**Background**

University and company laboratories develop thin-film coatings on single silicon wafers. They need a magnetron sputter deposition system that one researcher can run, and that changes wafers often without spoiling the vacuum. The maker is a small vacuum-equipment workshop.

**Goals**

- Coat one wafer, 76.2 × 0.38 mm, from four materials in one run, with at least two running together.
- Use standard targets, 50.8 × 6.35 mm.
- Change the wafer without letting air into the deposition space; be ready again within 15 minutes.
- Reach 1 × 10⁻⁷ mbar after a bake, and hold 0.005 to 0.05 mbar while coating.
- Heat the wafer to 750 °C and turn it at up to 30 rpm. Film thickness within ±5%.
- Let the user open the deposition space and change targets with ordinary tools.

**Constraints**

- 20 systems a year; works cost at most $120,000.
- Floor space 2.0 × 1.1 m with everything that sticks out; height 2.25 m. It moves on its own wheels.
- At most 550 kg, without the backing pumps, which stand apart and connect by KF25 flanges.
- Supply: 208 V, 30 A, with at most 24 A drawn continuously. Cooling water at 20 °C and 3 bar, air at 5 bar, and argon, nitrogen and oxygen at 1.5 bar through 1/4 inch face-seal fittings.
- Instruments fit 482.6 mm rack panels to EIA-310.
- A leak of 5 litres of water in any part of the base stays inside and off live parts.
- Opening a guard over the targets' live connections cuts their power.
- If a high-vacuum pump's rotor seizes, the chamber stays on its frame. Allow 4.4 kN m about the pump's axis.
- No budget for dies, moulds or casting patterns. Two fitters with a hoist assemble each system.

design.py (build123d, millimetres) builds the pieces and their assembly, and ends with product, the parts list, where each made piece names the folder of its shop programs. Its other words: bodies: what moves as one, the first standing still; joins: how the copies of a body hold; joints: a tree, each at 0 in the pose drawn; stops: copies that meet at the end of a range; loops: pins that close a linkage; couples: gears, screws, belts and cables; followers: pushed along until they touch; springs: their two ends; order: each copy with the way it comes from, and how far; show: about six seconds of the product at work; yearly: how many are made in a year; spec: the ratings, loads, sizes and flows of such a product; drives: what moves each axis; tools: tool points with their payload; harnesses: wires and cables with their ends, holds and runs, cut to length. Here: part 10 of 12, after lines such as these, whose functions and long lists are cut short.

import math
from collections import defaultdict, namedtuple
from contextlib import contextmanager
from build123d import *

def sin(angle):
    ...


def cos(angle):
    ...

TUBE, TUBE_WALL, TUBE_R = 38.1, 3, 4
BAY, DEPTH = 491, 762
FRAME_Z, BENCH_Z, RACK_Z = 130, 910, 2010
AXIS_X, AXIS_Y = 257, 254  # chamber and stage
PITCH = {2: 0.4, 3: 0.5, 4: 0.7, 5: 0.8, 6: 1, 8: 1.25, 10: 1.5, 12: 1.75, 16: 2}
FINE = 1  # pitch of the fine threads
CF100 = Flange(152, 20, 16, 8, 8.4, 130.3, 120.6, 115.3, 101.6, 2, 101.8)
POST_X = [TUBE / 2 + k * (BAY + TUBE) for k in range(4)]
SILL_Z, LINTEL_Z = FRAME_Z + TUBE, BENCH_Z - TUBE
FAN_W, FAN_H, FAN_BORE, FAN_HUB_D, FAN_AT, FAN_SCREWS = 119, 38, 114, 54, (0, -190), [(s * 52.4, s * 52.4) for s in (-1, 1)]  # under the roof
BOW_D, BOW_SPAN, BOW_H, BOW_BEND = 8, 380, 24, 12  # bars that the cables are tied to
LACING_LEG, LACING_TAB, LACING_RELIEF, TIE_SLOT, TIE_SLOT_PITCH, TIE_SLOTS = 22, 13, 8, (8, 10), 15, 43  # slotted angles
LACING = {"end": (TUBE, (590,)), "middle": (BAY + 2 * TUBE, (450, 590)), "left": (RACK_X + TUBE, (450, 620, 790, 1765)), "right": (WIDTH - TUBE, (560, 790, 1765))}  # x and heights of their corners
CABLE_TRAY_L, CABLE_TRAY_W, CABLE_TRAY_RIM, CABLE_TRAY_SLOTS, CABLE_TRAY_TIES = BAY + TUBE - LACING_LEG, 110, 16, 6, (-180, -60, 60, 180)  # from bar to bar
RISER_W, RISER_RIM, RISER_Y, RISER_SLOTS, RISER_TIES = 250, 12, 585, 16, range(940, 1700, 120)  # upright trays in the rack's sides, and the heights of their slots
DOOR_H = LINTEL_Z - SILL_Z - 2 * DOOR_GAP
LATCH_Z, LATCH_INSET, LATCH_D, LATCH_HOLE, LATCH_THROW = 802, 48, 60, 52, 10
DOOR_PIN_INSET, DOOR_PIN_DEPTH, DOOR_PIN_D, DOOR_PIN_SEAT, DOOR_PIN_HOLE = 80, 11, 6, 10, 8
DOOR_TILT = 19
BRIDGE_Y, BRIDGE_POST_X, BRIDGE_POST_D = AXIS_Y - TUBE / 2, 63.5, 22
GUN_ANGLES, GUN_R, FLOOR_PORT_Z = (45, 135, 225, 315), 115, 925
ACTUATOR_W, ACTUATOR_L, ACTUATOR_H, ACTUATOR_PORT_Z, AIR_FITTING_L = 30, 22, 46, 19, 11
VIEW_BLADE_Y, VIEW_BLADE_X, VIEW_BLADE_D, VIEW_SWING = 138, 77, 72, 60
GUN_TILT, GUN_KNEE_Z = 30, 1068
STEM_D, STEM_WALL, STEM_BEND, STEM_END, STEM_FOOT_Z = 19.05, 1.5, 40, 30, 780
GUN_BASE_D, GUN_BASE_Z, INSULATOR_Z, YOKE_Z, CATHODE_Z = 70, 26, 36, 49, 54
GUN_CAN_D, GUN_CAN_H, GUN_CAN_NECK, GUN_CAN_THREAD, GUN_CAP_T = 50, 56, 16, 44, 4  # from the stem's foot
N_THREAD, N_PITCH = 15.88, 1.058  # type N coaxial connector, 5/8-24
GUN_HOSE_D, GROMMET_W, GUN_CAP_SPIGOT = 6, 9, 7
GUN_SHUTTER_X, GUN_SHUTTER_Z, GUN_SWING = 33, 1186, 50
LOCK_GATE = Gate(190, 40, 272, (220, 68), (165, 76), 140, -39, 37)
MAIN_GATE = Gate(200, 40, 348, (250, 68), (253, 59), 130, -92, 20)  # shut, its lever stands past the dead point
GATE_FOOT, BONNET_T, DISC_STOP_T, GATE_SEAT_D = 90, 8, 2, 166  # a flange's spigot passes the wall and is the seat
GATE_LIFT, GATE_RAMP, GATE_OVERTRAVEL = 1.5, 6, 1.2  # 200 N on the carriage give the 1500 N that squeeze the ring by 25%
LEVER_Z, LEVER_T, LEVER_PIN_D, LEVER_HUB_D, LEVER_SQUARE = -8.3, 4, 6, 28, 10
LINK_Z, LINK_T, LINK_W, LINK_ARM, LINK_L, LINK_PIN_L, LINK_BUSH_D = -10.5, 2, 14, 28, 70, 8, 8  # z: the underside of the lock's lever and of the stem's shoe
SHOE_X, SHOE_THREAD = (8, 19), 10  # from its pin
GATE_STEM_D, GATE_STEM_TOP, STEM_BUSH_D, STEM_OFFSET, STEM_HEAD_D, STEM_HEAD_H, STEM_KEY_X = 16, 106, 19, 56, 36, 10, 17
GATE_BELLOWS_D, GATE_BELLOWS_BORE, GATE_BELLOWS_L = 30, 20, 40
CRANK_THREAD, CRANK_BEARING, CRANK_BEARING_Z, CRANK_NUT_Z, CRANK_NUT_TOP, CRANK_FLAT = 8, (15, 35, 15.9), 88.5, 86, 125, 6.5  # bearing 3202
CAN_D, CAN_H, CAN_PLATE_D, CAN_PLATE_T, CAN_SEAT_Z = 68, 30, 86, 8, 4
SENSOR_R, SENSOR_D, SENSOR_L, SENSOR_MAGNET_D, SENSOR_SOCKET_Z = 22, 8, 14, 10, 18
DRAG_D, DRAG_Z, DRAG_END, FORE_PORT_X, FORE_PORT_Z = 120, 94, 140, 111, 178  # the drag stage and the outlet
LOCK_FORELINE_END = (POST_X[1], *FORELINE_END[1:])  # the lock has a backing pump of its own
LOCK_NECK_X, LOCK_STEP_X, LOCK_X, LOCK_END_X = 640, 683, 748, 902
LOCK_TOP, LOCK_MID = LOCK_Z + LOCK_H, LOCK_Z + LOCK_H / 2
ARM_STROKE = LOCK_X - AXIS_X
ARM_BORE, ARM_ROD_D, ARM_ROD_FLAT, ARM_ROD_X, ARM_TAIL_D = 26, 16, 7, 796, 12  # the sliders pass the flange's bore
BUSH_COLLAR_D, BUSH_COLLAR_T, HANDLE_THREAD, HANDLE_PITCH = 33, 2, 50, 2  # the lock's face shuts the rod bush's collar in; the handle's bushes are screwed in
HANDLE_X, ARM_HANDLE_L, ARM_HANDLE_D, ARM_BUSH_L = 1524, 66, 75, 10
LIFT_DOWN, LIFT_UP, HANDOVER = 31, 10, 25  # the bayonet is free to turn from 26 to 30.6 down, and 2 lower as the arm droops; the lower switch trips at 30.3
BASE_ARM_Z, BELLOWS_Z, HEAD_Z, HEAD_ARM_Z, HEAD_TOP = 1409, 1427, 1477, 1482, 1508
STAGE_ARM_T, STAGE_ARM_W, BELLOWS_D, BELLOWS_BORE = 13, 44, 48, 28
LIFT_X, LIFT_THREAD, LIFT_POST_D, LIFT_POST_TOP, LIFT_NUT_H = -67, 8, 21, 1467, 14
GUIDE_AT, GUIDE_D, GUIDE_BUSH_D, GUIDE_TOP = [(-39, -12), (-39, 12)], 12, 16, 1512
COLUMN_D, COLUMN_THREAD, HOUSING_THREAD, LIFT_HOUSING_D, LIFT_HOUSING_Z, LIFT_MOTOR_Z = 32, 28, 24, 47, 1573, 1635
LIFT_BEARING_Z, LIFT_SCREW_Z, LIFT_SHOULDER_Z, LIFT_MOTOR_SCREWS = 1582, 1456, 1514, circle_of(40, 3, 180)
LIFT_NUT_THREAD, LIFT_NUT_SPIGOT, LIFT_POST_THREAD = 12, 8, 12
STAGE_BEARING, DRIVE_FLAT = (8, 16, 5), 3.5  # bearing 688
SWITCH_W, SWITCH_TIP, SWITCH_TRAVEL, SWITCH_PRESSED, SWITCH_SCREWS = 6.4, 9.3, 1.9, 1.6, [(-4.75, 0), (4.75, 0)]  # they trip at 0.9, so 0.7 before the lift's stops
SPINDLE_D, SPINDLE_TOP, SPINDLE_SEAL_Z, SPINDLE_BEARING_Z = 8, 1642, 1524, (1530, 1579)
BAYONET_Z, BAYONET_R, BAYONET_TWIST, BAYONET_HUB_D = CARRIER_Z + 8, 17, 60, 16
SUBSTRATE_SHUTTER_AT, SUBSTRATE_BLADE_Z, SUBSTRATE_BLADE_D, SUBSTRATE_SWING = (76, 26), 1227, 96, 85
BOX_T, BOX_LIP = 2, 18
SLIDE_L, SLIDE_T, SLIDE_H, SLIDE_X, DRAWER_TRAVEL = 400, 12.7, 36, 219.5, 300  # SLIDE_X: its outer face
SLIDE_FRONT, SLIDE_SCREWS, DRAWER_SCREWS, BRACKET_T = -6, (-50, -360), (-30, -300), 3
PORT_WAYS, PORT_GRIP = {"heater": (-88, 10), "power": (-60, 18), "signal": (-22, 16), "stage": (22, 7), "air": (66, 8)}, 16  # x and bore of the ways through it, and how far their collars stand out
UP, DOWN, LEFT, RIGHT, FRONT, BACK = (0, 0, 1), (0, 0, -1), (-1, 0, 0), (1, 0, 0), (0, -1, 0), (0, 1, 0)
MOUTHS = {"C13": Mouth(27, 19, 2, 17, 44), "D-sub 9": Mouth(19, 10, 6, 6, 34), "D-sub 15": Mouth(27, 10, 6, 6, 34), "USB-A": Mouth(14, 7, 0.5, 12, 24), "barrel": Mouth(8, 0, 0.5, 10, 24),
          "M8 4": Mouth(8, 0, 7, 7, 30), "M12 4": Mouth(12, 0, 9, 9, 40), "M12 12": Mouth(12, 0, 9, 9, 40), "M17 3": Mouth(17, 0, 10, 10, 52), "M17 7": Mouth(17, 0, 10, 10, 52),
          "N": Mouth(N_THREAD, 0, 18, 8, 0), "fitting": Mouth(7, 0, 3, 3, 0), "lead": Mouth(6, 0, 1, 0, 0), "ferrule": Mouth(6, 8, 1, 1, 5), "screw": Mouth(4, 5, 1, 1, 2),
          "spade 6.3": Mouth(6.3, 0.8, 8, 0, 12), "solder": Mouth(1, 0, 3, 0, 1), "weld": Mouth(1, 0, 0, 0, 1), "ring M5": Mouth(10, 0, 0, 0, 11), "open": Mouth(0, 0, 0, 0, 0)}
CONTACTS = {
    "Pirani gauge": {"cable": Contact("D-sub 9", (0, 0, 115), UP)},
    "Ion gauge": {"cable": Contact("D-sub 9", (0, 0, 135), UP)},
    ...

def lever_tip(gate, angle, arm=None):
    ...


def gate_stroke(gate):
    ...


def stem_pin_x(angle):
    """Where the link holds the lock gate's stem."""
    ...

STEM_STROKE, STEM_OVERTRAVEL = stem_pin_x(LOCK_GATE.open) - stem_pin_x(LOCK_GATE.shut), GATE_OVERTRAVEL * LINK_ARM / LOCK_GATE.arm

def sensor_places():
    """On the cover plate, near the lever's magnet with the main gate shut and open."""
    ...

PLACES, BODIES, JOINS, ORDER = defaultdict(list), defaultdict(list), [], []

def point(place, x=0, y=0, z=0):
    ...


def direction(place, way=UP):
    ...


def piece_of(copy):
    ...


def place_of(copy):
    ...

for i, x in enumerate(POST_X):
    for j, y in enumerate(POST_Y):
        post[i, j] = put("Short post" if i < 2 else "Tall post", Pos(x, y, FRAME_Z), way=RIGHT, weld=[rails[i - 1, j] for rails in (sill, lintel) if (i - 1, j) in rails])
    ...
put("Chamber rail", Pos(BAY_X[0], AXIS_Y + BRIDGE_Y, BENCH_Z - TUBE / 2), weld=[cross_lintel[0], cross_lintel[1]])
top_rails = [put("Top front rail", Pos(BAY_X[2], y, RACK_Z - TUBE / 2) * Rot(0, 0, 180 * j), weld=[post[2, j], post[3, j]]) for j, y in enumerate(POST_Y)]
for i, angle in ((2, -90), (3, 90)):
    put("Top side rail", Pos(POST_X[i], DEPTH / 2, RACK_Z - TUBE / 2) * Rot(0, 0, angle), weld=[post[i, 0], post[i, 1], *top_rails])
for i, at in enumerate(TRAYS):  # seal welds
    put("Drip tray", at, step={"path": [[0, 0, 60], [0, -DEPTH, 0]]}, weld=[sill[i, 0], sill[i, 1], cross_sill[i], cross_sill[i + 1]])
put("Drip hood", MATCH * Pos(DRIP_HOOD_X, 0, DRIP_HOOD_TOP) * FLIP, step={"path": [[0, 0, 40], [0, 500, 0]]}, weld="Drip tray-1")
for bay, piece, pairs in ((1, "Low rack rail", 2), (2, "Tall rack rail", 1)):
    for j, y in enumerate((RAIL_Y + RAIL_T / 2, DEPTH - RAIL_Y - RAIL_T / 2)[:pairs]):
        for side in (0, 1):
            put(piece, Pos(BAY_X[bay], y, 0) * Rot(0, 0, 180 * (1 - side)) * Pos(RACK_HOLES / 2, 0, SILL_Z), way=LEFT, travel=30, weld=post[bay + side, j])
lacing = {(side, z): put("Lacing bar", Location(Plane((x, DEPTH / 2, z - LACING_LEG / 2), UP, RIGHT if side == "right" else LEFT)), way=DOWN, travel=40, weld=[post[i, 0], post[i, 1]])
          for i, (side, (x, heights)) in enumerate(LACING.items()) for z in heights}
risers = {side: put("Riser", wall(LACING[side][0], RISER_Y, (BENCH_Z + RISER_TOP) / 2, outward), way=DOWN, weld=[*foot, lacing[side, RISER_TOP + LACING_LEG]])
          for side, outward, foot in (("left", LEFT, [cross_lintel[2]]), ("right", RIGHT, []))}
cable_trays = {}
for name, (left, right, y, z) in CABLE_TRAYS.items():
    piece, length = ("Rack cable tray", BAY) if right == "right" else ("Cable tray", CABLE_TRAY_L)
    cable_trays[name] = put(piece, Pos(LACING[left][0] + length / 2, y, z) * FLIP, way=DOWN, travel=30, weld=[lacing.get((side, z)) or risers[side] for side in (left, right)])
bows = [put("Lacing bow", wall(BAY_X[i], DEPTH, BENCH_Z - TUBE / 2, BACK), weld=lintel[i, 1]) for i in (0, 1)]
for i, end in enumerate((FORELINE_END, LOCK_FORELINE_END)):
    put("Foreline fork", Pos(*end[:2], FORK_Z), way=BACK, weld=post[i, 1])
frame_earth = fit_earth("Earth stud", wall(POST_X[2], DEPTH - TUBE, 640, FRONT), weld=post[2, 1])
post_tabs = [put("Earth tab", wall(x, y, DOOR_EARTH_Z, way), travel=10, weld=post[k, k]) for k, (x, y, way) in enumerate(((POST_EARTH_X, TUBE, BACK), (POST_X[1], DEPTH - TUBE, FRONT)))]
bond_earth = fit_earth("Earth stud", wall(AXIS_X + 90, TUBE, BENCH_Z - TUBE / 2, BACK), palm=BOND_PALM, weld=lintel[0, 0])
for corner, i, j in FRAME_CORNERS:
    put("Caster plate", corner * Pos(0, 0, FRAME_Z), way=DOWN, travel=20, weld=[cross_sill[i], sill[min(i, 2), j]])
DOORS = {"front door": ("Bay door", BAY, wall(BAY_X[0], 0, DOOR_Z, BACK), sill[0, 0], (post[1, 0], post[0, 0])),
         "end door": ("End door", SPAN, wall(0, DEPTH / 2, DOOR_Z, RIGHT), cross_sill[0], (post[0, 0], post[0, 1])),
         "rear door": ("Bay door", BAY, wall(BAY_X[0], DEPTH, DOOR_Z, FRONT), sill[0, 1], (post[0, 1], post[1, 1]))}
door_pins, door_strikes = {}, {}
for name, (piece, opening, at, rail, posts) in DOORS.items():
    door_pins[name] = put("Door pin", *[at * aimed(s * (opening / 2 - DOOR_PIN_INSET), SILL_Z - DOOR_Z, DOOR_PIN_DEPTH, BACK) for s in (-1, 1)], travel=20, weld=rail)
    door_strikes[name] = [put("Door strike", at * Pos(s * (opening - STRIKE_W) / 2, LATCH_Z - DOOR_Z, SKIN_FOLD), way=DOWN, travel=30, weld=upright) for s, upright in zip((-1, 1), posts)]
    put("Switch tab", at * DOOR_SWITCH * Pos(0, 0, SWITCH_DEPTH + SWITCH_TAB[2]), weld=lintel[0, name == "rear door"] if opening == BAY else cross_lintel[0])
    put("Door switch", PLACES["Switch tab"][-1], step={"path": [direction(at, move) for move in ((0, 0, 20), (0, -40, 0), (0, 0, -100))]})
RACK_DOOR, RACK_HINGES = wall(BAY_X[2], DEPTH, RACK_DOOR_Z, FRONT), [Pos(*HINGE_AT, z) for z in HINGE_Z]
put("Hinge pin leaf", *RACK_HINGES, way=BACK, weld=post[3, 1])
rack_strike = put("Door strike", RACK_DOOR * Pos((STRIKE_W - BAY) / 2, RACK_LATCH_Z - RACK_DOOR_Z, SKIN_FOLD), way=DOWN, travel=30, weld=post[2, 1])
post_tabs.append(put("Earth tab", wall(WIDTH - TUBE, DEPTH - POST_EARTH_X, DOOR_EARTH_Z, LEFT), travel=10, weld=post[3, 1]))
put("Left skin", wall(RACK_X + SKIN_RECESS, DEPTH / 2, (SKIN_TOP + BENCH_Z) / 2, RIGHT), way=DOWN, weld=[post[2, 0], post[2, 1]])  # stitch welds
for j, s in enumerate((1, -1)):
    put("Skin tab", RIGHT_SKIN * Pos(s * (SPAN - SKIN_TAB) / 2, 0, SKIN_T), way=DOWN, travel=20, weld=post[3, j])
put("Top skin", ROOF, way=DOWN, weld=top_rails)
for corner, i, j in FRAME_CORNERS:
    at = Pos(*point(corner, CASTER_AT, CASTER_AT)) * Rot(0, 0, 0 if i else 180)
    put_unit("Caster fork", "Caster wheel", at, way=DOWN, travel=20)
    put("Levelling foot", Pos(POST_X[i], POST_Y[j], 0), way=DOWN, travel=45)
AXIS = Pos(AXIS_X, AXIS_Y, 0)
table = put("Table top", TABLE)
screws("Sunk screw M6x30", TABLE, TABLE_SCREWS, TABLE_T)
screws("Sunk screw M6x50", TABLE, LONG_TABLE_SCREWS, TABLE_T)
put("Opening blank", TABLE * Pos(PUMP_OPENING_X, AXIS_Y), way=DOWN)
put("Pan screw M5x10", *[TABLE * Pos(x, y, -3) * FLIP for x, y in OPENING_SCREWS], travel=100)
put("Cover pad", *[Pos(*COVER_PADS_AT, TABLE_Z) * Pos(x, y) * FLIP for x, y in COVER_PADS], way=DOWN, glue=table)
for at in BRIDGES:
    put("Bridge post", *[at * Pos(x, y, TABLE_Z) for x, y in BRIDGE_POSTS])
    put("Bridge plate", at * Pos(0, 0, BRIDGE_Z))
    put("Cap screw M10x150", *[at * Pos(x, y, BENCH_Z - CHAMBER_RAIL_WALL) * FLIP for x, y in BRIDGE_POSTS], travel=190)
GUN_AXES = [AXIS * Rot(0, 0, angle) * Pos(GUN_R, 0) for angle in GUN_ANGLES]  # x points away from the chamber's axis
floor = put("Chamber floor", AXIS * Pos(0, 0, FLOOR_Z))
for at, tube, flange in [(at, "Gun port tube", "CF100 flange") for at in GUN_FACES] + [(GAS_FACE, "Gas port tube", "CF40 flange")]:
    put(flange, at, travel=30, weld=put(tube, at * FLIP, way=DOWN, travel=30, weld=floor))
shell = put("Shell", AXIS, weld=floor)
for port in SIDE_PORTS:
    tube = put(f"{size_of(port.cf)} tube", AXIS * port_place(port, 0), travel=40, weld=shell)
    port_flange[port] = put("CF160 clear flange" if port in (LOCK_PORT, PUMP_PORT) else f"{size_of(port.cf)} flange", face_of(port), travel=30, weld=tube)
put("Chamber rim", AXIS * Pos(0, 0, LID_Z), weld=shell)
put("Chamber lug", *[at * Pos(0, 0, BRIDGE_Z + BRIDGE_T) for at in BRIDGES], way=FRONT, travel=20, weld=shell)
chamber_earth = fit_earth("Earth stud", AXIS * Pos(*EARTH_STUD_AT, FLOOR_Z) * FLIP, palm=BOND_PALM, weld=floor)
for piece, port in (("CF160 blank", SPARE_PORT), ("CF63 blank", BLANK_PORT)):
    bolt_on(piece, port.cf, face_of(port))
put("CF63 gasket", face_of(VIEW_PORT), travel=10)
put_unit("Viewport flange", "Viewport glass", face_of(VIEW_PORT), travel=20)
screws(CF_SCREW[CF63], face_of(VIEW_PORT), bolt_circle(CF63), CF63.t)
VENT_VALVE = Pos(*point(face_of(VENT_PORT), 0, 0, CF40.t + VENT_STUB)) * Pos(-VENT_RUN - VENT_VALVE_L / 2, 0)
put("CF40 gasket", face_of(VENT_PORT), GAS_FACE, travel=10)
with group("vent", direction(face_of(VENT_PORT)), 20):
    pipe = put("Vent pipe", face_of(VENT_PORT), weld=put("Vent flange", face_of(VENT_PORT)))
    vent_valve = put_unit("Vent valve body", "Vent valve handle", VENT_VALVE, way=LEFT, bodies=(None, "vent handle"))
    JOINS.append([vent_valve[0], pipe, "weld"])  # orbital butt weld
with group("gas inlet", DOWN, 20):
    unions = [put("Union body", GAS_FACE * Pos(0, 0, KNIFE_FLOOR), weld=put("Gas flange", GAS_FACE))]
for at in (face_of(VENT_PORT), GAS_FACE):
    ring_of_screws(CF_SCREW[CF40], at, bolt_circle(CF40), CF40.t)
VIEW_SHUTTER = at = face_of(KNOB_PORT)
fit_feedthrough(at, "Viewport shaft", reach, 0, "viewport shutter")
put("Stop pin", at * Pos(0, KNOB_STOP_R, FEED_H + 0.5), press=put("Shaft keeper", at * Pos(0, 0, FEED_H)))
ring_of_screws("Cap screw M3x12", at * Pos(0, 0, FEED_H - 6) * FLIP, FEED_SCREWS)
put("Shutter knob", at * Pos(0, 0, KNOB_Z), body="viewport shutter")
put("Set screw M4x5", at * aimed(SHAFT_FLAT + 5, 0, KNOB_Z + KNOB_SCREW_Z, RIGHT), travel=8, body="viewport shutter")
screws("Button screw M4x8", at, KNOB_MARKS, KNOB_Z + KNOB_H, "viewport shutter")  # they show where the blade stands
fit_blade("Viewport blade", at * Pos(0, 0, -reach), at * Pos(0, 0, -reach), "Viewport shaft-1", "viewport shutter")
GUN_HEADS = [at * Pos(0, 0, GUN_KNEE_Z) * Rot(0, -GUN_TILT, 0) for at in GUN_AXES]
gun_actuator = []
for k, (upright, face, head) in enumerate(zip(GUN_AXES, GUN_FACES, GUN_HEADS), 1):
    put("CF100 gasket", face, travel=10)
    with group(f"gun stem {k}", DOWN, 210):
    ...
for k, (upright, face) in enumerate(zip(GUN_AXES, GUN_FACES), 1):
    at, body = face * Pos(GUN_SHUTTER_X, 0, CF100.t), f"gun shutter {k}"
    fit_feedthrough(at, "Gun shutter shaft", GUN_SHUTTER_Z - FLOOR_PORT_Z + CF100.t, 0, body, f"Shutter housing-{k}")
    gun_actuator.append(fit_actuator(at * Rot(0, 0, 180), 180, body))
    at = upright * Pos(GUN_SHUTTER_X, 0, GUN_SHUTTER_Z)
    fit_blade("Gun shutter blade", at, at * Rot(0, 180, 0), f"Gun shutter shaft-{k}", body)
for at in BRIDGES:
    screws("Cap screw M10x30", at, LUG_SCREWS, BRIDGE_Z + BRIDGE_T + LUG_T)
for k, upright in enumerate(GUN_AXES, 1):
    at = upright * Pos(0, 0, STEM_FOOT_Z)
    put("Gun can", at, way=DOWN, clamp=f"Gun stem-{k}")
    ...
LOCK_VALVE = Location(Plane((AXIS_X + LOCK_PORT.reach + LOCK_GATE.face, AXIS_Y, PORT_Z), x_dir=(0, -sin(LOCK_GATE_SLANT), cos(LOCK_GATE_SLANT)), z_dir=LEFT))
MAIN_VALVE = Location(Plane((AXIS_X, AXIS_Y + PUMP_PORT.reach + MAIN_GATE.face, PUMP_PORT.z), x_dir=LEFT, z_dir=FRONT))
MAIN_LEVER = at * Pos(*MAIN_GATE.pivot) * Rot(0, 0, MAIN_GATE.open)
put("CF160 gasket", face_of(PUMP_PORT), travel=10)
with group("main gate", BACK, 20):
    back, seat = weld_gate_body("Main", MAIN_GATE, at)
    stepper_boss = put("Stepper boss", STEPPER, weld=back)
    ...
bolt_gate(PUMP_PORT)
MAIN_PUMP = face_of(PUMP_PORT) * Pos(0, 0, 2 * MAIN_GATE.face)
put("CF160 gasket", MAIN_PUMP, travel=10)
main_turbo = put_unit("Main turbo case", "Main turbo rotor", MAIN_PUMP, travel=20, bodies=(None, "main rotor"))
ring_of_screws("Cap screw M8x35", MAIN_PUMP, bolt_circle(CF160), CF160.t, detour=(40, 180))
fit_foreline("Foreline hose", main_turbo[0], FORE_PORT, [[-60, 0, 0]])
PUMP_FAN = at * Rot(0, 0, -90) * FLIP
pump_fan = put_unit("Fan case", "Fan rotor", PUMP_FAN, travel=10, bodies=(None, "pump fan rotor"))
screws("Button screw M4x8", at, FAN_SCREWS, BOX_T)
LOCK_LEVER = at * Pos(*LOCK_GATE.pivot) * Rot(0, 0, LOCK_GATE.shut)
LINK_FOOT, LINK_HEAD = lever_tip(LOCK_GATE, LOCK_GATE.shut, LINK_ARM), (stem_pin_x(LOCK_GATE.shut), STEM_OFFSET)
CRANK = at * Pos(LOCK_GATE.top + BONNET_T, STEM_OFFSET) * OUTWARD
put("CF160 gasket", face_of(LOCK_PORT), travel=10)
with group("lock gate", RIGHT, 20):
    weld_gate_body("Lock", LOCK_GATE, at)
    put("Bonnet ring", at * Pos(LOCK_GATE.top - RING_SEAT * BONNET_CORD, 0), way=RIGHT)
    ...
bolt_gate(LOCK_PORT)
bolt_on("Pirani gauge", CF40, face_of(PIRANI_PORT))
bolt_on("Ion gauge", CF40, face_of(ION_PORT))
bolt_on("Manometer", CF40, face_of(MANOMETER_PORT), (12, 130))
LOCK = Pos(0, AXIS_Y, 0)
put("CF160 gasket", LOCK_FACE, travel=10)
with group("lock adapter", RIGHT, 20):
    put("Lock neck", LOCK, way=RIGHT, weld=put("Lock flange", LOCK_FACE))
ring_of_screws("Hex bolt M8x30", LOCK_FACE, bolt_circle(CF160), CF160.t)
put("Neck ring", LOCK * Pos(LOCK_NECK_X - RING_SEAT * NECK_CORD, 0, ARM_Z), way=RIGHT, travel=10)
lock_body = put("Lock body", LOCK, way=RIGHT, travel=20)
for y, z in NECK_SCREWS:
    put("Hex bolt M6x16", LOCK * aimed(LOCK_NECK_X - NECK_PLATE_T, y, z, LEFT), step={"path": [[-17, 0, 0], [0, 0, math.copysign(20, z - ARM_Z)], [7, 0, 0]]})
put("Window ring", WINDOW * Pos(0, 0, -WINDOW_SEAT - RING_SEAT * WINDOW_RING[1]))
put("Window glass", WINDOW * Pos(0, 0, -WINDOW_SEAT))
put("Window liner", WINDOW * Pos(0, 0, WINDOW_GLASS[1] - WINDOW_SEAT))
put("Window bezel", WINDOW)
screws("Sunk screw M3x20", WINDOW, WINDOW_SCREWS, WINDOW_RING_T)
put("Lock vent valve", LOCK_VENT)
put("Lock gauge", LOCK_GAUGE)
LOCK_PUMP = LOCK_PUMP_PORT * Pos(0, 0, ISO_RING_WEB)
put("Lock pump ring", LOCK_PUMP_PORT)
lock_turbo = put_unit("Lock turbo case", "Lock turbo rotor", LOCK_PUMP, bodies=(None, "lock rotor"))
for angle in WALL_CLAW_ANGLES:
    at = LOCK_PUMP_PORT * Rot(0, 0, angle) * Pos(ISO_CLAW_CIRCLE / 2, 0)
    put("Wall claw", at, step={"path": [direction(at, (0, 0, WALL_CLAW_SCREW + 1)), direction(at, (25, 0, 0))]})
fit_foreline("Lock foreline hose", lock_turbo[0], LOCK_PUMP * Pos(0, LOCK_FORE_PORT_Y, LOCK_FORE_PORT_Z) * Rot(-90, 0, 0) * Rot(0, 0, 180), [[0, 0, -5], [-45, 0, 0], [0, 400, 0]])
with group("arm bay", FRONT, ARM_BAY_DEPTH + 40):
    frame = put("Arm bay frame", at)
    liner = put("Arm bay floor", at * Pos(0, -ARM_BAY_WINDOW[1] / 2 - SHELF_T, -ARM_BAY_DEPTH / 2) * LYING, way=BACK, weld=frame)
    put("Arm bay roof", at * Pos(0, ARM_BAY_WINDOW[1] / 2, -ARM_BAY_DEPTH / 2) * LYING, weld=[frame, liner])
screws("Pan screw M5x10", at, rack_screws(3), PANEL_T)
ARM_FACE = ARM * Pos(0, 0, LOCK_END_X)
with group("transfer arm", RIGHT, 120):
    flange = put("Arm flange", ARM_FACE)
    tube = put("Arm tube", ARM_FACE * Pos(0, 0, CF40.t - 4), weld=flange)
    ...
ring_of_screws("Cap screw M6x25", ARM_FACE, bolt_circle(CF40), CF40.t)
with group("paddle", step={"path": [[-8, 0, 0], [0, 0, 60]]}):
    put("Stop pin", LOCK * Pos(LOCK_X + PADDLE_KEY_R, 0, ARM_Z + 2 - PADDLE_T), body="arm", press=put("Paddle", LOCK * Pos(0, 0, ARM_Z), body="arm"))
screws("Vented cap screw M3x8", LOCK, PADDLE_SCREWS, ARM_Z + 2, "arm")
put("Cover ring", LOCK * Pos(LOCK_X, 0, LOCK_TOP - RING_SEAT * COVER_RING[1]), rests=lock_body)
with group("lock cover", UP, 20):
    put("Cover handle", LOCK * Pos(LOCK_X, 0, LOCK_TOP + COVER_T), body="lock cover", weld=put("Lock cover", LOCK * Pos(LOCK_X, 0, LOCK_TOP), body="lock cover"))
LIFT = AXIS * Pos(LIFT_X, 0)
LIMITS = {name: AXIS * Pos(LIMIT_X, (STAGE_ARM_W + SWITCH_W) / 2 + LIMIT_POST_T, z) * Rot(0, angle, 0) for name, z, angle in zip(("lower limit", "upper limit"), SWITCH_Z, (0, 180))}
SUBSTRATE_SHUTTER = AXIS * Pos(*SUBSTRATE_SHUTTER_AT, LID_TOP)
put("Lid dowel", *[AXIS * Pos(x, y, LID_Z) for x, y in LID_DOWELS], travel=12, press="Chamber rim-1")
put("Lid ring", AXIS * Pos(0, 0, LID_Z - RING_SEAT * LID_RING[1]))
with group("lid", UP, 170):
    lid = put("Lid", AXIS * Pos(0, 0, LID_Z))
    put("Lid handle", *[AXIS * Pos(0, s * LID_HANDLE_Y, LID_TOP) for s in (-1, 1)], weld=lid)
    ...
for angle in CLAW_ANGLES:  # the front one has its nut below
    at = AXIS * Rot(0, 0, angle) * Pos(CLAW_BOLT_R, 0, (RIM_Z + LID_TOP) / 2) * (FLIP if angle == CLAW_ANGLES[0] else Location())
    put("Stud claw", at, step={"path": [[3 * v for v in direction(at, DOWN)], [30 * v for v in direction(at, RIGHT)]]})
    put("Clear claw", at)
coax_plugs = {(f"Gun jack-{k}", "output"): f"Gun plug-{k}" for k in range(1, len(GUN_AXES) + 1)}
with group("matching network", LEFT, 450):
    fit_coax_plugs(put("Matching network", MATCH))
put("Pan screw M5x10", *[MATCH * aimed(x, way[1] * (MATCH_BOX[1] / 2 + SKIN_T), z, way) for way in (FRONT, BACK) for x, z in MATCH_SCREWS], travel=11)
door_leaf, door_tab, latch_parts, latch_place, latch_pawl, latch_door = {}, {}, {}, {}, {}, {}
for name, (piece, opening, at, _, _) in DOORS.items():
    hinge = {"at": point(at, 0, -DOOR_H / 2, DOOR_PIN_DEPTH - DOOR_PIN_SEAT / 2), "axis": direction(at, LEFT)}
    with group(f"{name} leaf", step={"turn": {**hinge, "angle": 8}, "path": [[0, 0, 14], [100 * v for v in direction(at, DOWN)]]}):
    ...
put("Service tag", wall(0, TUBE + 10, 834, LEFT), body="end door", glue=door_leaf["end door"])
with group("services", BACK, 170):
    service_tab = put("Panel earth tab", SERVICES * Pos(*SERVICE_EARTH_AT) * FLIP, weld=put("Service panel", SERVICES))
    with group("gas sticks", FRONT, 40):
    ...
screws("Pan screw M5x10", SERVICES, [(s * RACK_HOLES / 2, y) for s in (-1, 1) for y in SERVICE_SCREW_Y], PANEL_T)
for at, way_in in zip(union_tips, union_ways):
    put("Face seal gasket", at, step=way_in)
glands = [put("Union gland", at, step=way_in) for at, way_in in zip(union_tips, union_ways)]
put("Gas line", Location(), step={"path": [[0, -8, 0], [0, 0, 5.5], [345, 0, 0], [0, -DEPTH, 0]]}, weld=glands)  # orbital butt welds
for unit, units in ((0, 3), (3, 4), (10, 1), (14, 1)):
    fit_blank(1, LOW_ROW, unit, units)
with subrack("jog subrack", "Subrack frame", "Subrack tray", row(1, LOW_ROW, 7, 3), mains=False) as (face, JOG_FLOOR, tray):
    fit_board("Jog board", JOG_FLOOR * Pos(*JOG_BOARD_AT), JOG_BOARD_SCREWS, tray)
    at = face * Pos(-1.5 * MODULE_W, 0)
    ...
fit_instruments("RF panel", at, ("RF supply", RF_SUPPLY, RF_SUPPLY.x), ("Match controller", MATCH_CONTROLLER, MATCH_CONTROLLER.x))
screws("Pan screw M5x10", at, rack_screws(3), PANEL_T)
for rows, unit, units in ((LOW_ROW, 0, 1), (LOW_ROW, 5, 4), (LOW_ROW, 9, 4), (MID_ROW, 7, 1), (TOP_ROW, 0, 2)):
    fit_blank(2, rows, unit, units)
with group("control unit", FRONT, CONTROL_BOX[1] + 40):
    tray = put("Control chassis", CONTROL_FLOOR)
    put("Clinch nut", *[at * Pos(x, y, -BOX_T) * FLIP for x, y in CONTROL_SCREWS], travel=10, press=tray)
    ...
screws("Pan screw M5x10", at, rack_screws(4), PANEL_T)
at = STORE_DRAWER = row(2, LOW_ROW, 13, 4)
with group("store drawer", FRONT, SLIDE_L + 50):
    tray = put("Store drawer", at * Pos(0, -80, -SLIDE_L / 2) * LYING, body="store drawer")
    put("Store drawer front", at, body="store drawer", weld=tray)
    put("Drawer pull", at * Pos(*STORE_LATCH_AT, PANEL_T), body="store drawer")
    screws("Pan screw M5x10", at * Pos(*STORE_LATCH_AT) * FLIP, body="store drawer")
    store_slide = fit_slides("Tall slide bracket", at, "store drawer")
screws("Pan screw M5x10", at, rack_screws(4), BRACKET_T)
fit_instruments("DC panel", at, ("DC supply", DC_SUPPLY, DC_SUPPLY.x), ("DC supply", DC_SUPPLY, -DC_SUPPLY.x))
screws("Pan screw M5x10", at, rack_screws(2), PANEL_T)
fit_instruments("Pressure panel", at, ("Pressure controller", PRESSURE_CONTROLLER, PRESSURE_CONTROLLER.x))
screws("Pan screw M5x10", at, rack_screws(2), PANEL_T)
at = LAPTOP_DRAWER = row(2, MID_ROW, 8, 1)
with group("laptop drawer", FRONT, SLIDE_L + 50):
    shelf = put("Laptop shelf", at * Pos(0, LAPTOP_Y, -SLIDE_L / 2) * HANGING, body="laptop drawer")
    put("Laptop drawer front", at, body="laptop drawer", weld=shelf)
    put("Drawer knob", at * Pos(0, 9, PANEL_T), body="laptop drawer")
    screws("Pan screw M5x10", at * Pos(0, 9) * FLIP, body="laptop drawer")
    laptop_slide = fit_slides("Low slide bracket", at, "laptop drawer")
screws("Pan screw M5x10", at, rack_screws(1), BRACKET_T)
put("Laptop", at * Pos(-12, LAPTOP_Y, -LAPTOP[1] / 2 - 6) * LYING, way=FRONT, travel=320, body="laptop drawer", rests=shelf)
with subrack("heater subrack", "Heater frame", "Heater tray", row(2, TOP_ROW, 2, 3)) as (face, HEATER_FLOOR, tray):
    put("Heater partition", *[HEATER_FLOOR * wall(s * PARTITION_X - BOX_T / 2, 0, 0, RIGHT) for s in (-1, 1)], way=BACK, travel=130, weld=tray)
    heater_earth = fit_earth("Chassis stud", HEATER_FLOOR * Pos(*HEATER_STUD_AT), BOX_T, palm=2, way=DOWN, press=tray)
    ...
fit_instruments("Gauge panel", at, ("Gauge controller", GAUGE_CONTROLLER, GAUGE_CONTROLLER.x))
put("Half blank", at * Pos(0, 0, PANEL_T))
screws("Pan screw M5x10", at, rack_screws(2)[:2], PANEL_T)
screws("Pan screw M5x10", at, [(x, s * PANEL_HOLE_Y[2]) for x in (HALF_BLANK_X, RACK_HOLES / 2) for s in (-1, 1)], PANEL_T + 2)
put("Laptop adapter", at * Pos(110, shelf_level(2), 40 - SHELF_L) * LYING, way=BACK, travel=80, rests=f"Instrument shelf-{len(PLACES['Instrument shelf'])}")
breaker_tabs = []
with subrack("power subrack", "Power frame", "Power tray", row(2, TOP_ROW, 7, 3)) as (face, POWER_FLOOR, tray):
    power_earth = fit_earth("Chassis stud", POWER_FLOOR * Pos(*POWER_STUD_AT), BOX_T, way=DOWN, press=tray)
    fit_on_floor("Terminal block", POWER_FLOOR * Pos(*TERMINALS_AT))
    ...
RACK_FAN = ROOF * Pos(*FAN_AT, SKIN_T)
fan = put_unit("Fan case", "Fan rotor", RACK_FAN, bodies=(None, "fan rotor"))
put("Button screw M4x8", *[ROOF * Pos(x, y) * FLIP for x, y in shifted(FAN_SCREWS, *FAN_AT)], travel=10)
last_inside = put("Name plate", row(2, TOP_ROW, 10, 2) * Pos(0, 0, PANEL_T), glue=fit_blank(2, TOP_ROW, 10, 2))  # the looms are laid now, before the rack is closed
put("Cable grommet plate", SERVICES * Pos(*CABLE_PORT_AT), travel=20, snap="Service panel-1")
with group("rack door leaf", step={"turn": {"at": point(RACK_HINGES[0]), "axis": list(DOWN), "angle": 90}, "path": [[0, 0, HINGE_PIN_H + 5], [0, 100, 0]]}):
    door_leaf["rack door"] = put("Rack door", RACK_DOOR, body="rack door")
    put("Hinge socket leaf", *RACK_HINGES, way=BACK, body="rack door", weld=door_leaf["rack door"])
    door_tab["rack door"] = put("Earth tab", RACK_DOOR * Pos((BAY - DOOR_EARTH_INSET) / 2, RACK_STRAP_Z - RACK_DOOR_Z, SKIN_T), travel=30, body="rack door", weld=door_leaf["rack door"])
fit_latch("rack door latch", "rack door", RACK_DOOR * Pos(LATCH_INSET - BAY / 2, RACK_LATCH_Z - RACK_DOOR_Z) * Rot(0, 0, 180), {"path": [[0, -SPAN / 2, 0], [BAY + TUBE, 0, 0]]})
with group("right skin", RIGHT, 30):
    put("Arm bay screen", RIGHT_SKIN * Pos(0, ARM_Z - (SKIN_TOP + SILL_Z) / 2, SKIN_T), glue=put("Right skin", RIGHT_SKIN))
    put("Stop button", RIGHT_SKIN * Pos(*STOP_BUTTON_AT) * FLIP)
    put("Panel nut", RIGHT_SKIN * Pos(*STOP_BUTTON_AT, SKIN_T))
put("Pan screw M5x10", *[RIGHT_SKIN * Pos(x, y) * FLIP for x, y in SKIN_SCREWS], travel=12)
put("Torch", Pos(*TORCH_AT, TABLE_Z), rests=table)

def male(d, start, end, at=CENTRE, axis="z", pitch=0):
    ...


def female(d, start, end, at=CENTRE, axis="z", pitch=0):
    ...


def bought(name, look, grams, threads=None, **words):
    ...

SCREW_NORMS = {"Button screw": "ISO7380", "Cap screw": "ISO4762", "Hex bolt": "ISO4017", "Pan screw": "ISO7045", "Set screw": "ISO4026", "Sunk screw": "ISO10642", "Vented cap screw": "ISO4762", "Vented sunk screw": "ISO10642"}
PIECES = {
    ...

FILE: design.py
    # Screws
    **{name: {"bought": f"{norm} {name.split()[-1]}", "material": "stainless steel 304", "finish": "stainless steel"} for name in PLACES for kind, norm in SCREW_NORMS.items() if name.startswith(kind)},
    "Vented flange screw M3x6": bought("vented flanged button screw M3 x 6", ("stainless steel", "stainless steel 304"), 0.6, male(3, 0, -6)),
}

# The threads by which made pieces screw together, and the fine ones
THREADS = {
    "Gun can": female(GUN_CAN_THREAD, -GUN_CAN_H, 8 - GUN_CAN_H, pitch=FINE),
    "Gun can cap": male(GUN_CAN_THREAD, 0, GUN_CAP_SPIGOT, pitch=FINE),
    "Gate stem": male(CRANK_THREAD, GATE_BELLOWS_L + STEM_HEAD_H, GATE_STEM_TOP) + male(SHOE_THREAD, *[stem_pin_x(LOCK_GATE.shut) + x - LOCK_GATE.top - BONNET_T for x in SHOE_X[::-1]], pitch=FINE),
    "Stem shoe": female(SHOE_THREAD, *SHOE_X[::-1], axis="x", pitch=FINE),
    "Crank nut": female(CRANK_THREAD, CRANK_NUT_Z, CRANK_NUT_Z + 20),
    "Crank pin": male(6, -2, -11),
    "Gate cover plate": female(SENSOR_D, 0, CAN_SEAT_Z, sensor_places(), pitch=FINE),
    "Sensor can": female(8, -CAN_D / 2, 2.5 - CAN_D / 2, [(0, SENSOR_SOCKET_Z)], "x", 0.5),
    "Arm rod": male(ARM_TAIL_D, HANDLE_X + 3, HANDLE_X + ARM_HANDLE_L),
    "Rod slider": female(ARM_TAIL_D, 0, ARM_BUSH_L),
    "Arm handle": female(HANDLE_THREAD, 0, ARM_HANDLE_L, pitch=HANDLE_PITCH),
    "Handle bush": male(HANDLE_THREAD, 0, ARM_BUSH_L, pitch=HANDLE_PITCH),
    "Stage base": female(LIFT_POST_THREAD, BASE_ARM_Z, BASE_ARM_Z + STAGE_ARM_T, [(LIFT_X, 0)]),
    "Stage head": female(COLUMN_THREAD, HEAD_ARM_Z, HEAD_ARM_Z + STAGE_ARM_T, [(LIFT_X, 0)], pitch=FINE),
    "Lift post": male(LIFT_POST_THREAD, BASE_ARM_Z, BASE_ARM_Z + STAGE_ARM_T) + female(LIFT_NUT_THREAD, LIFT_POST_TOP - LIFT_NUT_SPIGOT - 2, LIFT_POST_TOP, pitch=FINE),
    "Lift nut": male(LIFT_NUT_THREAD, -LIFT_NUT_SPIGOT, 0, pitch=FINE) + female(LIFT_THREAD, -LIFT_NUT_SPIGOT, LIFT_NUT_H),
    "Lift column": male(COLUMN_THREAD, HEAD_ARM_Z + 1, HEAD_ARM_Z + STAGE_ARM_T, pitch=FINE) + male(HOUSING_THREAD, LIFT_HOUSING_Z, LIFT_BEARING_Z, pitch=FINE),
    "Lift housing": female(HOUSING_THREAD, LIFT_HOUSING_Z, LIFT_BEARING_Z - 2, pitch=FINE),
    "Lift screw": male(LIFT_THREAD, LIFT_SCREW_Z, LIFT_SHOULDER_Z),
    **{piece: [jack for contact in CONTACTS[piece].values() if contact.by == "N" for jack in male(N_THREAD, 9, 18, axis=Plane(contact.at, z_dir=contact.out), pitch=N_PITCH)]
       for piece in ("DC supply", "RF supply", "Matching network", "Gun selector")},
}
for piece, threads in THREADS.items():
    PIECES[piece]["threads"] = PIECES[piece].get("threads", []) + threads


# What moves
def joint(name, kind, moves, at, way=UP, span=None, on="frame", **words):
    return {"name": name, "type": kind, "on": on, "moves": moves, "at": point(at), "axis": direction(at, way), **({"range": span} if span else {}), **words}


def end_stops(name, span, first, second=None):
    return [{"joint": name, "at": end, "between": list(pair)} for end, pair in zip(span, (first, second or first))]


def drive(name, by, rated, peak, speed):
    return {"joint": name, "by": by, "rated": rated, "peak": peak, "speed": speed, "brake": False}


GUN_SHUTTERS = [f"gun shutter {k}" for k in range(1, len(GUN_ANGLES) + 1)]
RAMP, RAMP_RUN = (cos(GATE_RAMP), 0, sin(GATE_RAMP)), GATE_LIFT / sin(GATE_RAMP)
PAST_CENTRE = MAIN_GATE.arm * (1 + sin(MAIN_GATE.shut))  # how much further the main carriage goes at the dead point
CRANK_OPEN, CARRIER_FREE = -360 * STEM_STROKE / PITCH[CRANK_THREAD], 3
JOINTS = [
    joint("stage lift", "slide", "stage", AXIS * Pos(*GUIDE_AT[0], HEAD_ARM_Z), span=[-LIFT_DOWN, LIFT_UP]),
    joint("lift screw", "hinge", "lift screw", LIFT * Pos(0, 0, LIFT_BEARING_Z + STAGE_BEARING[2]), on="stage"),
    *[joint(name, "slide", name, at * Pos(0, 0, 4), span=[-SWITCH_TRAVEL, 0]) for name, at in LIMITS.items()],
    joint("stage rotation", "hinge", "spindle", AXIS * Pos(0, 0, SPINDLE_BEARING_Z[0]), on="stage"),

    joint("bayonet", "turn-slide", "carrier", AXIS * Pos(0, 0, BAYONET_Z + 1), span={"slide": [0, CARRIER_FREE], "turn": [-BAYONET_TWIST, 0]}, on="spindle", after={"bayonet.slide": CARRIER_FREE}, lifts_off=True, holds_by="load"),  # the paddle lifts the carrier, and it falls back
    joint("substrate shutter", "hinge", "substrate shutter", SUBSTRATE_SHUTTER, span=[0, SUBSTRATE_SWING]),
    *[joint(name, "hinge", name, at * Pos(GUN_SHUTTER_X, 0, FLOOR_PORT_Z - CF100.t), span=[0, GUN_SWING]) for name, at in zip(GUN_SHUTTERS, GUN_AXES)],
    joint("viewport shutter", "hinge", "viewport shutter", VIEW_SHUTTER, span=[0, VIEW_SWING], holds_by=["Feedthrough ring-1", "Viewport shaft-1"]),
    joint("vent valve", "hinge", "vent handle", VENT_VALVE * Pos(0, 0, 45), span=[0, 270], holds_by=vent_valve),
    joint("main gate", "hinge", "main lever", MAIN_LEVER * Pos(0, 0, LEVER_Z), span=[MAIN_GATE.shut - MAIN_GATE.open, 0]),
    joint("main carriage", "slide", "main carriage", MAIN_VALVE, RIGHT, [-gate_stroke(MAIN_GATE) - PAST_CENTRE, 0]),
    joint("main disc", "slide", "main disc", MAIN_VALVE * Pos(gate_stroke(MAIN_GATE), 0), RAMP, [0, RAMP_RUN + PAST_CENTRE], "main carriage"),
    joint("lock gate", "hinge", "lock crank", CRANK * Pos(0, 0, CRANK_BEARING_Z + CRANK_BEARING[2] / 2), span=[CRANK_OPEN, 0], holds_by=["Gate stem-1", "Crank nut-1"]),
    joint("lock stem", "slide", "lock stem", CRANK, span=[0, STEM_STROKE]),
    joint("lock link", "hinge", "lock link", LOCK_VALVE * Pos(*LINK_HEAD, LINK_Z + LEVER_T / 2), on="lock stem"),
    joint("lock lever", "hinge", "lock lever", LOCK_LEVER * Pos(0, 0, LINK_Z + LEVER_T / 2), span=[0, LOCK_GATE.open - LOCK_GATE.shut]),
    joint("lock carriage", "slide", "lock carriage", LOCK_VALVE, RIGHT, [0, gate_stroke(LOCK_GATE)]),
    joint("lock disc", "slide", "lock disc", LOCK_VALVE, RAMP, [-RAMP_RUN, 0], "lock carriage"),
    joint("transfer arm", "slide", "arm", ARM_FACE, DOWN, [0, ARM_STROKE], after={"lock gate": CRANK_OPEN}),
    joint("lock cover", "slide", "lock cover", LOCK * Pos(LOCK_X, 0, LOCK_TOP), span=[0, 80], loose=True),
    joint("main pump", "hinge", "main rotor", MAIN_PUMP * Pos(0, 0, DRAG_END)),
    joint("lock pump", "hinge", "lock rotor", LOCK_PUMP * Pos(0, 0, 70)),
    joint("fan", "hinge", "fan rotor", RACK_FAN * Pos(0, 0, FAN_H / 2)),
    joint("pump fan", "hinge", "pump fan rotor", PUMP_FAN * Pos(0, 0, FAN_H / 2)),
    *[joint(name, "hinge", name, at * Pos(0, -DOOR_H / 2, DOOR_PIN_DEPTH - DOOR_PIN_SEAT / 2), LEFT, [0, DOOR_TILT], lifts_off=True, holds_by=[latch_pawl[f"{name} left latch"], door_strikes[name][1]],
            after={f"{name} {side} latch": LATCH_THROW for side in ("left", "right")}) for name, (_, _, at, _, _) in DOORS.items()],
    joint("rack door", "hinge", "rack door", RACK_HINGES[0], DOWN, [0, 180], lifts_off=True, holds_by=[latch_pawl["rack door latch"], rack_strike], after={"rack door latch": LATCH_THROW}),
    *[joint(latch, "slide", latch, at, LEFT, [0, LATCH_THROW], latch_door[latch], holds_by=latch_parts[latch]) for latch, at in latch_place.items()],
    *[joint(name, "slide", name, at * Pos(-SLIDE_X, 0, SLIDE_FRONT), span=[0, DRAWER_TRAVEL]) for name, at in (("store drawer", STORE_DRAWER), ("laptop drawer", LAPTOP_DRAWER))],
]
STOPS = [
    *end_stops("viewport shutter", (0, VIEW_SWING), ("Shutter knob-1", "Stop pin-1")),
    *end_stops("stage lift", (-LIFT_DOWN, LIFT_UP), ("Guide bush-1", "Stage base-1"), ("Guide bush-1", guide_stops[0])),
    *[stop for name, parts in limit_parts.items() for stop in end_stops(name, (-SWITCH_TRAVEL, 0), parts)],
    *end_stops("transfer arm", (0, ARM_STROKE), ("Handle bush-2", "Stop collar-2"), ("Handle bush-1", "Stop collar-1")),
    *end_stops("bayonet.slide", [0], ("Carrier collar-1", "Bayonet-1")),
    *end_stops("lock stem", [STEM_STROKE], (stem_key, "Crank housing-1")),
    *[stop for latch, parts in latch_parts.items() for stop in end_stops(latch, (0, LATCH_THROW), parts)],
    *end_stops("store drawer", (0, DRAWER_TRAVEL), store_slide),
    *end_stops("laptop drawer", (0, DRAWER_TRAVEL), laptop_slide),
]
LOOPS = [
    *[{"between": [f"{kind} carriage", f"{kind} lever"], "type": "slot", "at": point(at, *lever_tip(gate, angle)), "axis": direction(at), "along": direction(at, BACK)}
      for kind, at, gate, angle in (("main", MAIN_VALVE, MAIN_GATE, MAIN_GATE.open), ("lock", LOCK_VALVE, LOCK_GATE, LOCK_GATE.shut))],
    {"between": ["lock link", "lock lever"], "at": point(LOCK_VALVE, *LINK_FOOT, LINK_Z + LEVER_T / 2), "axis": direction(LOCK_VALVE)},
]
DRIVES = [
    drive("stage lift", lift_motor, 600, 1200, 2),
    drive("stage rotation", spin_motor, 0.6, 1.5, 240),
    *[drive(name, parts, 0.15, 0.15, 280) for name, parts in zip(["substrate shutter", *GUN_SHUTTERS], [substrate_actuator, *gun_actuator])],
    drive("main gate", gate_motor, 20, 40, 21),
    drive("main pump", main_turbo, 0.05, 0.08, 300000),
    drive("lock pump", lock_turbo, 0.01, 0.015, 540000),
    drive("fan", fan, 0.01, 0.02, 16000),
    drive("pump fan", pump_fan, 0.01, 0.02, 16000),
]

# Wiring
# Supply: 208 V, two lines and earth, 30 A, from the locking inlet to the terminal block. The stop button, behind the block's 1 A fuses, holds in the
#   undervoltage releases of both 20 A main breakers. Each of these feeds two 10 A rockers, and each rocker a strip of outlets.
# Strip 1, 5.9 A: main pump controller (48 V 6 A to the pump, whose 24 V socket feeds its fan); pressure controller (gate stepper 24 V 2 A, its two sensors, manometer); RF supply; match controller.
# Strip 2, 6.5 A: heater (rocker, contactor, solid-state relay, two lamps in series, thermocouple to the controller, whose alarm drops the contactor;
#   a second thermocouple to the limiter, whose own contact lies in the same coil lead); gauge controller (three gauges).
# Strip 3, 6 A: both DC supplies, 1000 V 1 A at most. The first feeds gun 4, the second gun 2 or 3 by the selector; RF feeds gun 1 by the matching network.
# Strip 4, 2 A: lock pump controller (24 V 4 A to the pump); laptop; control unit.
# 24 V 4.5 A, in the control unit: three flow controllers, eight air valves, selector, contactor, fan, and the jog board with the lift and spin motors and their limit switches.
# Interlocks: three door switches, the gauge controller's vacuum relay and four flow switches enable the three supplies and the heater. The lock vents only while its gate is shut.
#   The substrate shutter shuts only while the stage is up, and the stage lowers only while that shutter is open.
#   Pressed in, the joystick feeds the clockwise relay through the home switch: the spindle turns to the hand-over angle and brakes, within 1 degree at 5 rpm.
HARNESSES = []
Station = namedtuple("Station", "name kind words")
LINES, EARTH = (("L1", "black"), ("L2", "red")), "600 V green-yellow"
CORD, COAX, PAIR, GAUGE_CABLE = ("black 3x1 mains cord", 6.3), ("black coax RG-213", 10.3), ("grey 2x0.25 cable", 3.8), ("grey 6x0.14 screened cable", 4.8)
AIR_HOSE, PUMP_CABLE, SIGNAL = ("black flex PU hose 4x2.5", 4), ("black 7x0.75 cable", 7.5), "AWG26 PTFE flex"
PROBE_CABLE, PROBE_NETS, LIMIT_NETS = ("yellow flex two-pair thermocouple cable", 3.8), (("TC+", "yellow"), ("TC-", "red")), (("LIMIT_TC+", "yellow"), ("LIMIT_TC-", "red"))
LAMP_WIRE, PROBE_WIRE = "AWG18 nickel flex in alumina beads", "AWG24 type K flex in alumina beads"  # bare strands in interlocking beads, as they end on the red-hot heater can
HOSE_ANGLE, HOSE_Z = -60.5, 1048  # the level stretch of the lock's foreline


def terminal(copy, by, at, out, row=RIGHT, name="", **words):
    """A harness's end, in its copy's own axes."""
    place = place_of(copy)
    return Station(f"{copy} {name}".strip(), "ends", {"on": copy, "by": by, "at": point(place, *at), "out": direction(place, out), "row": direction(place, row), **words})


def socket(copy, name="cable", **words):
    contact = CONTACTS[piece_of(copy)][name]
    mouth = Vector(contact.at) + Vector(contact.out) * MOUTHS[contact.by].proud
    return terminal(copy, contact.by, mouth, contact.out, contact.row, name, **({"pitch": contact.pitch} if contact.pitch else {}), **words)


def header(board, number, **words):
    return Station(f"{board} J{number}", "ends", {"board": f"{board}-1", "ref": f"J{number}", **words})


def coax_end(copy, name):
    plug = place_of(coax_plugs[copy, name])
    return Station(f"{copy} {name}", "ends", {"on": copy, "drawn": coax_plugs[copy, name], "by": "BNC", "at": point(plug, z=50), "out": direction(plug)})


def air_fittings(actuator):
    return [terminal(actuator[0], "fitting", (0, s * (ACTUATOR_L / 2 + AIR_FITTING_L), ACTUATOR_PORT_Z), (0, s, 0), name=name) for s, name in ((-1, "A"), (1, "B"))]


def lug(earth, out, layer=0):
    copy, seat = earth
    return Station(f"{copy} lug", "ends", {"on": copy, "by": "ring M5", "at": point(seat, z=layer), "out": list(out), "row": direction(seat)})


def hold(name, at, along, **words):
    return Station(f"{name} at {' '.join(str(round(v)) for v in at)}", "holds", {"at": [round(v, 2) for v in at], "along": list(along), **words})


def tie(copy, at, along):
    return hold(f"tie on {copy}", at, along, tie=copy)


def taped(copy, at, along):
    return hold(f"pad on {copy}", at, along, by="tape", on=copy)


def gripped(copy, at, along=UP):
    place = place_of(copy)
    return hold(copy, point(place, *at), direction(place, along), by=copy)


def fork(at, along):
    return hold("fork", at, along)


def under_rail(x, r):
    return taped("Chamber rail-2", (x, AXIS_Y + BRIDGE_Y, LINTEL_Z - r), BACK)


def over_bar(side, z, lane, r=3):
    """Lanes are the webs between the slots, counted rearward from the middle one."""
    return tie(lacing[side, z], (LACING[side][0] - LACING_LEG / 2 - BOX_T, DEPTH / 2 + (lane + 0.5) * TIE_SLOT_PITCH, z + r), RIGHT)


def down_bar(side, z, lane, r=3):
    return tie(lacing[side, z], (LACING[side][0] + (-r if side == "right" else r), DEPTH / 2 + (lane + 0.5) * TIE_SLOT_PITCH, z - LACING_LEG / 2 - BOX_T), UP)


def straight(ties):
    """A row of ties, with the lengths between them."""
    return [ties[0], *[item for a, b in zip(ties, ties[1:]) for item in (round(math.dist(a.words["at"], b.words["at"])), b)]]


def on_tray(name, lane, spot, r=3):
    """spot: which of the four rows of slots, from the left."""
    x, y, z = point(place_of(cable_trays[name]))
    return tie(cable_trays[name], (x + CABLE_TRAY_TIES[spot], y + lane * TIE_SLOT_PITCH, z + r), RIGHT)


def along_tray(name, lane, first, last, r=3):
    return straight([on_tray(name, lane, spot, r) for spot in range(min(first, last), max(first, last) + 1)][::1 if first < last else -1])


def on_riser(side, lane, z, r=3):
    return tie(risers[side], (LACING[side][0] + (-r if side == "right" else r), RISER_Y + lane * TIE_SLOT_PITCH, z), UP)


def along_riser(side, lane, first, last, r=3):
    return straight([on_riser(side, lane, z, r) for z in RISER_TIES if min(first, last) <= z <= max(first, last)][::1 if first < last else -1])


def on_bow(x, side, r):
    return tie(bows[x > POST_X[1]], Vector(x, DEPTH + BOW_H, BENCH_Z - TUBE / 2) + Vector(side) * (BOW_D / 2 + r), RIGHT)


def on_foreline(run, side, up=0):
    """So far along the lock's foreline from its rear bend, and so far off its middle."""
    at = Pos(*LOCK_FORELINE_END[:2], HOSE_Z) * Rot(0, 0, HOSE_ANGLE)
    return tie("Lock foreline hose-1", point(at, run, side, up), direction(at, RIGHT))


def through_port(way):
    return later(gripped("Cable grommet plate-1", (PORT_WAYS[way][0], 0, -PORT_GRIP / 2)), "Cable grommet plate-1")


def down_stem(gun, x, y):
    return [point(GUN_HEADS[gun - 1], x, y, GUN_BASE_Z - 10), *[point(GUN_AXES[gun - 1], x, y, z) for z in (GUN_KNEE_Z - 20, FLOOR_PORT_Z, STEM_FOOT_Z + 5)]]


def later(station, step):
    return station._replace(words={**station.words, "after": step})


def wire(net, a, a_pin, b, b_pin, size, amps=0):
    return [net, f"{a.name}.{a_pin}", f"{b.name}.{b_pin}", size, amps]


def cable(sort, a, b, amps=0, nets=(), pins=None):
    """A cable without nets is ready-made; pins are those at its first end, if they don't start at 1."""
    colours = ("white", "brown", "green", "yellow", "grey", "pink", "blue", "red", "black", "violet")
    cores = [[net, str(pin), str(k), colour, amps] for k, (net, pin, colour) in enumerate(zip(nets, pins or range(1, 11), colours), 1)]
    return {"kind": sort[0], "d": sort[1], "from": a.name, "to": b.name, **({"cores": cores} if cores else {"amps": amps})}


def harness(name, *runs, wires=(), cables=(), after=last_inside):
    """A run lists stations, free lengths and points, and may end with the name of its cover."""
    stations = {item.name: item for run in runs for item in run if isinstance(item, Station)}
    HARNESSES.append({"name": name, **({"after": after} if after else {}), "wires": list(wires), "cables": list(cables),
                      **{kind: {key: station.words for key, station in stations.items() if station.kind == kind} for kind in ("ends", "holds")},
                      "runs": [{"via": [getattr(item, "name", item) for item in run if not isinstance(item, str)], **({"cover": run[-1]} if isinstance(run[-1], str) else {})} for run in runs]})


def lead(name, sort, amps, *via, nets=(), after=last_inside):
    harness(name, via, cables=[cable(sort, via[0], via[-1], amps, nets)], after=after)


def link(name, nets, size, amps, *via, after=last_inside):
    """Single wires from pin to like pin; nets: their names and colours."""
    harness(name, via, wires=[wire(net, via[0], pin, via[-1], pin, f"{size} {colour}", amps) for pin, (net, colour) in enumerate(nets, 1)], after=after)


def earth_link(name, size, *via, after=last_inside):
    link(name, [("PE", EARTH)], size, 0, *via, after=after)


# In the power subrack
closing = "Rocker breaker-5"
for k, side in enumerate(("left", "right"), 1):
    link(f"Main feeder {k}", LINES, "AWG12 600 V", 12.4, socket("Terminal block-1", side), 125, socket(f"Main breaker-{k}", "line"), after="@right breakers")
    load, rockers = socket(f"Main breaker-{k}", "load"), [socket(f"Rocker breaker-{2 * k + j}", "line") for j in (0, 1)]  # twin ferrules
    harness(f"Branch feeders {k}", [rockers[0], 66, load, 66, rockers[1]], after=closing,
            wires=[wire(net, load, pin, rocker, pin, f"AWG12 600 V {colour}", 6.5) for rocker in rockers for pin, (net, colour) in enumerate(LINES, 1)])
for k, length, earth_length in ((1, 140, 210), (2, 140, 110), (3, 140, 65), (4, 140, 155)):
    link(f"Strip feeder {k}", LINES, "AWG16 600 V", 6.5, socket(f"Rocker breaker-{k + 1}", "load"), length, socket(f"Power outlets-{k}", "line"), after="@right breakers")
    earth_link(f"Strip earth {k}", "AWG16", socket("Terminal block-1", f"earth {2 * k - 2}"), earth_length, socket(f"Power outlets-{k}", "earth"), after=stop_socket)
for k, length in enumerate((265, 150)):
    earth_link(f"Breaker panel earth {k + 1}", "AWG12", socket("Terminal block-1", f"earth {2 * k + 1}"), length, socket(breaker_tabs[k], 0), after="@right breakers")
earth_link("Power tray earth", "AWG12", socket("Terminal block-1", "earth 7"), 98, lug(power_earth, FRONT), after=stop_socket)
fused, stop, releases = socket("Terminal block-1", "fused"), socket(stop_socket, "wires"), [socket(f"Main breaker-{k}", "release") for k in (1, 2)]
split = fork((1335, 140, 1830), BACK)
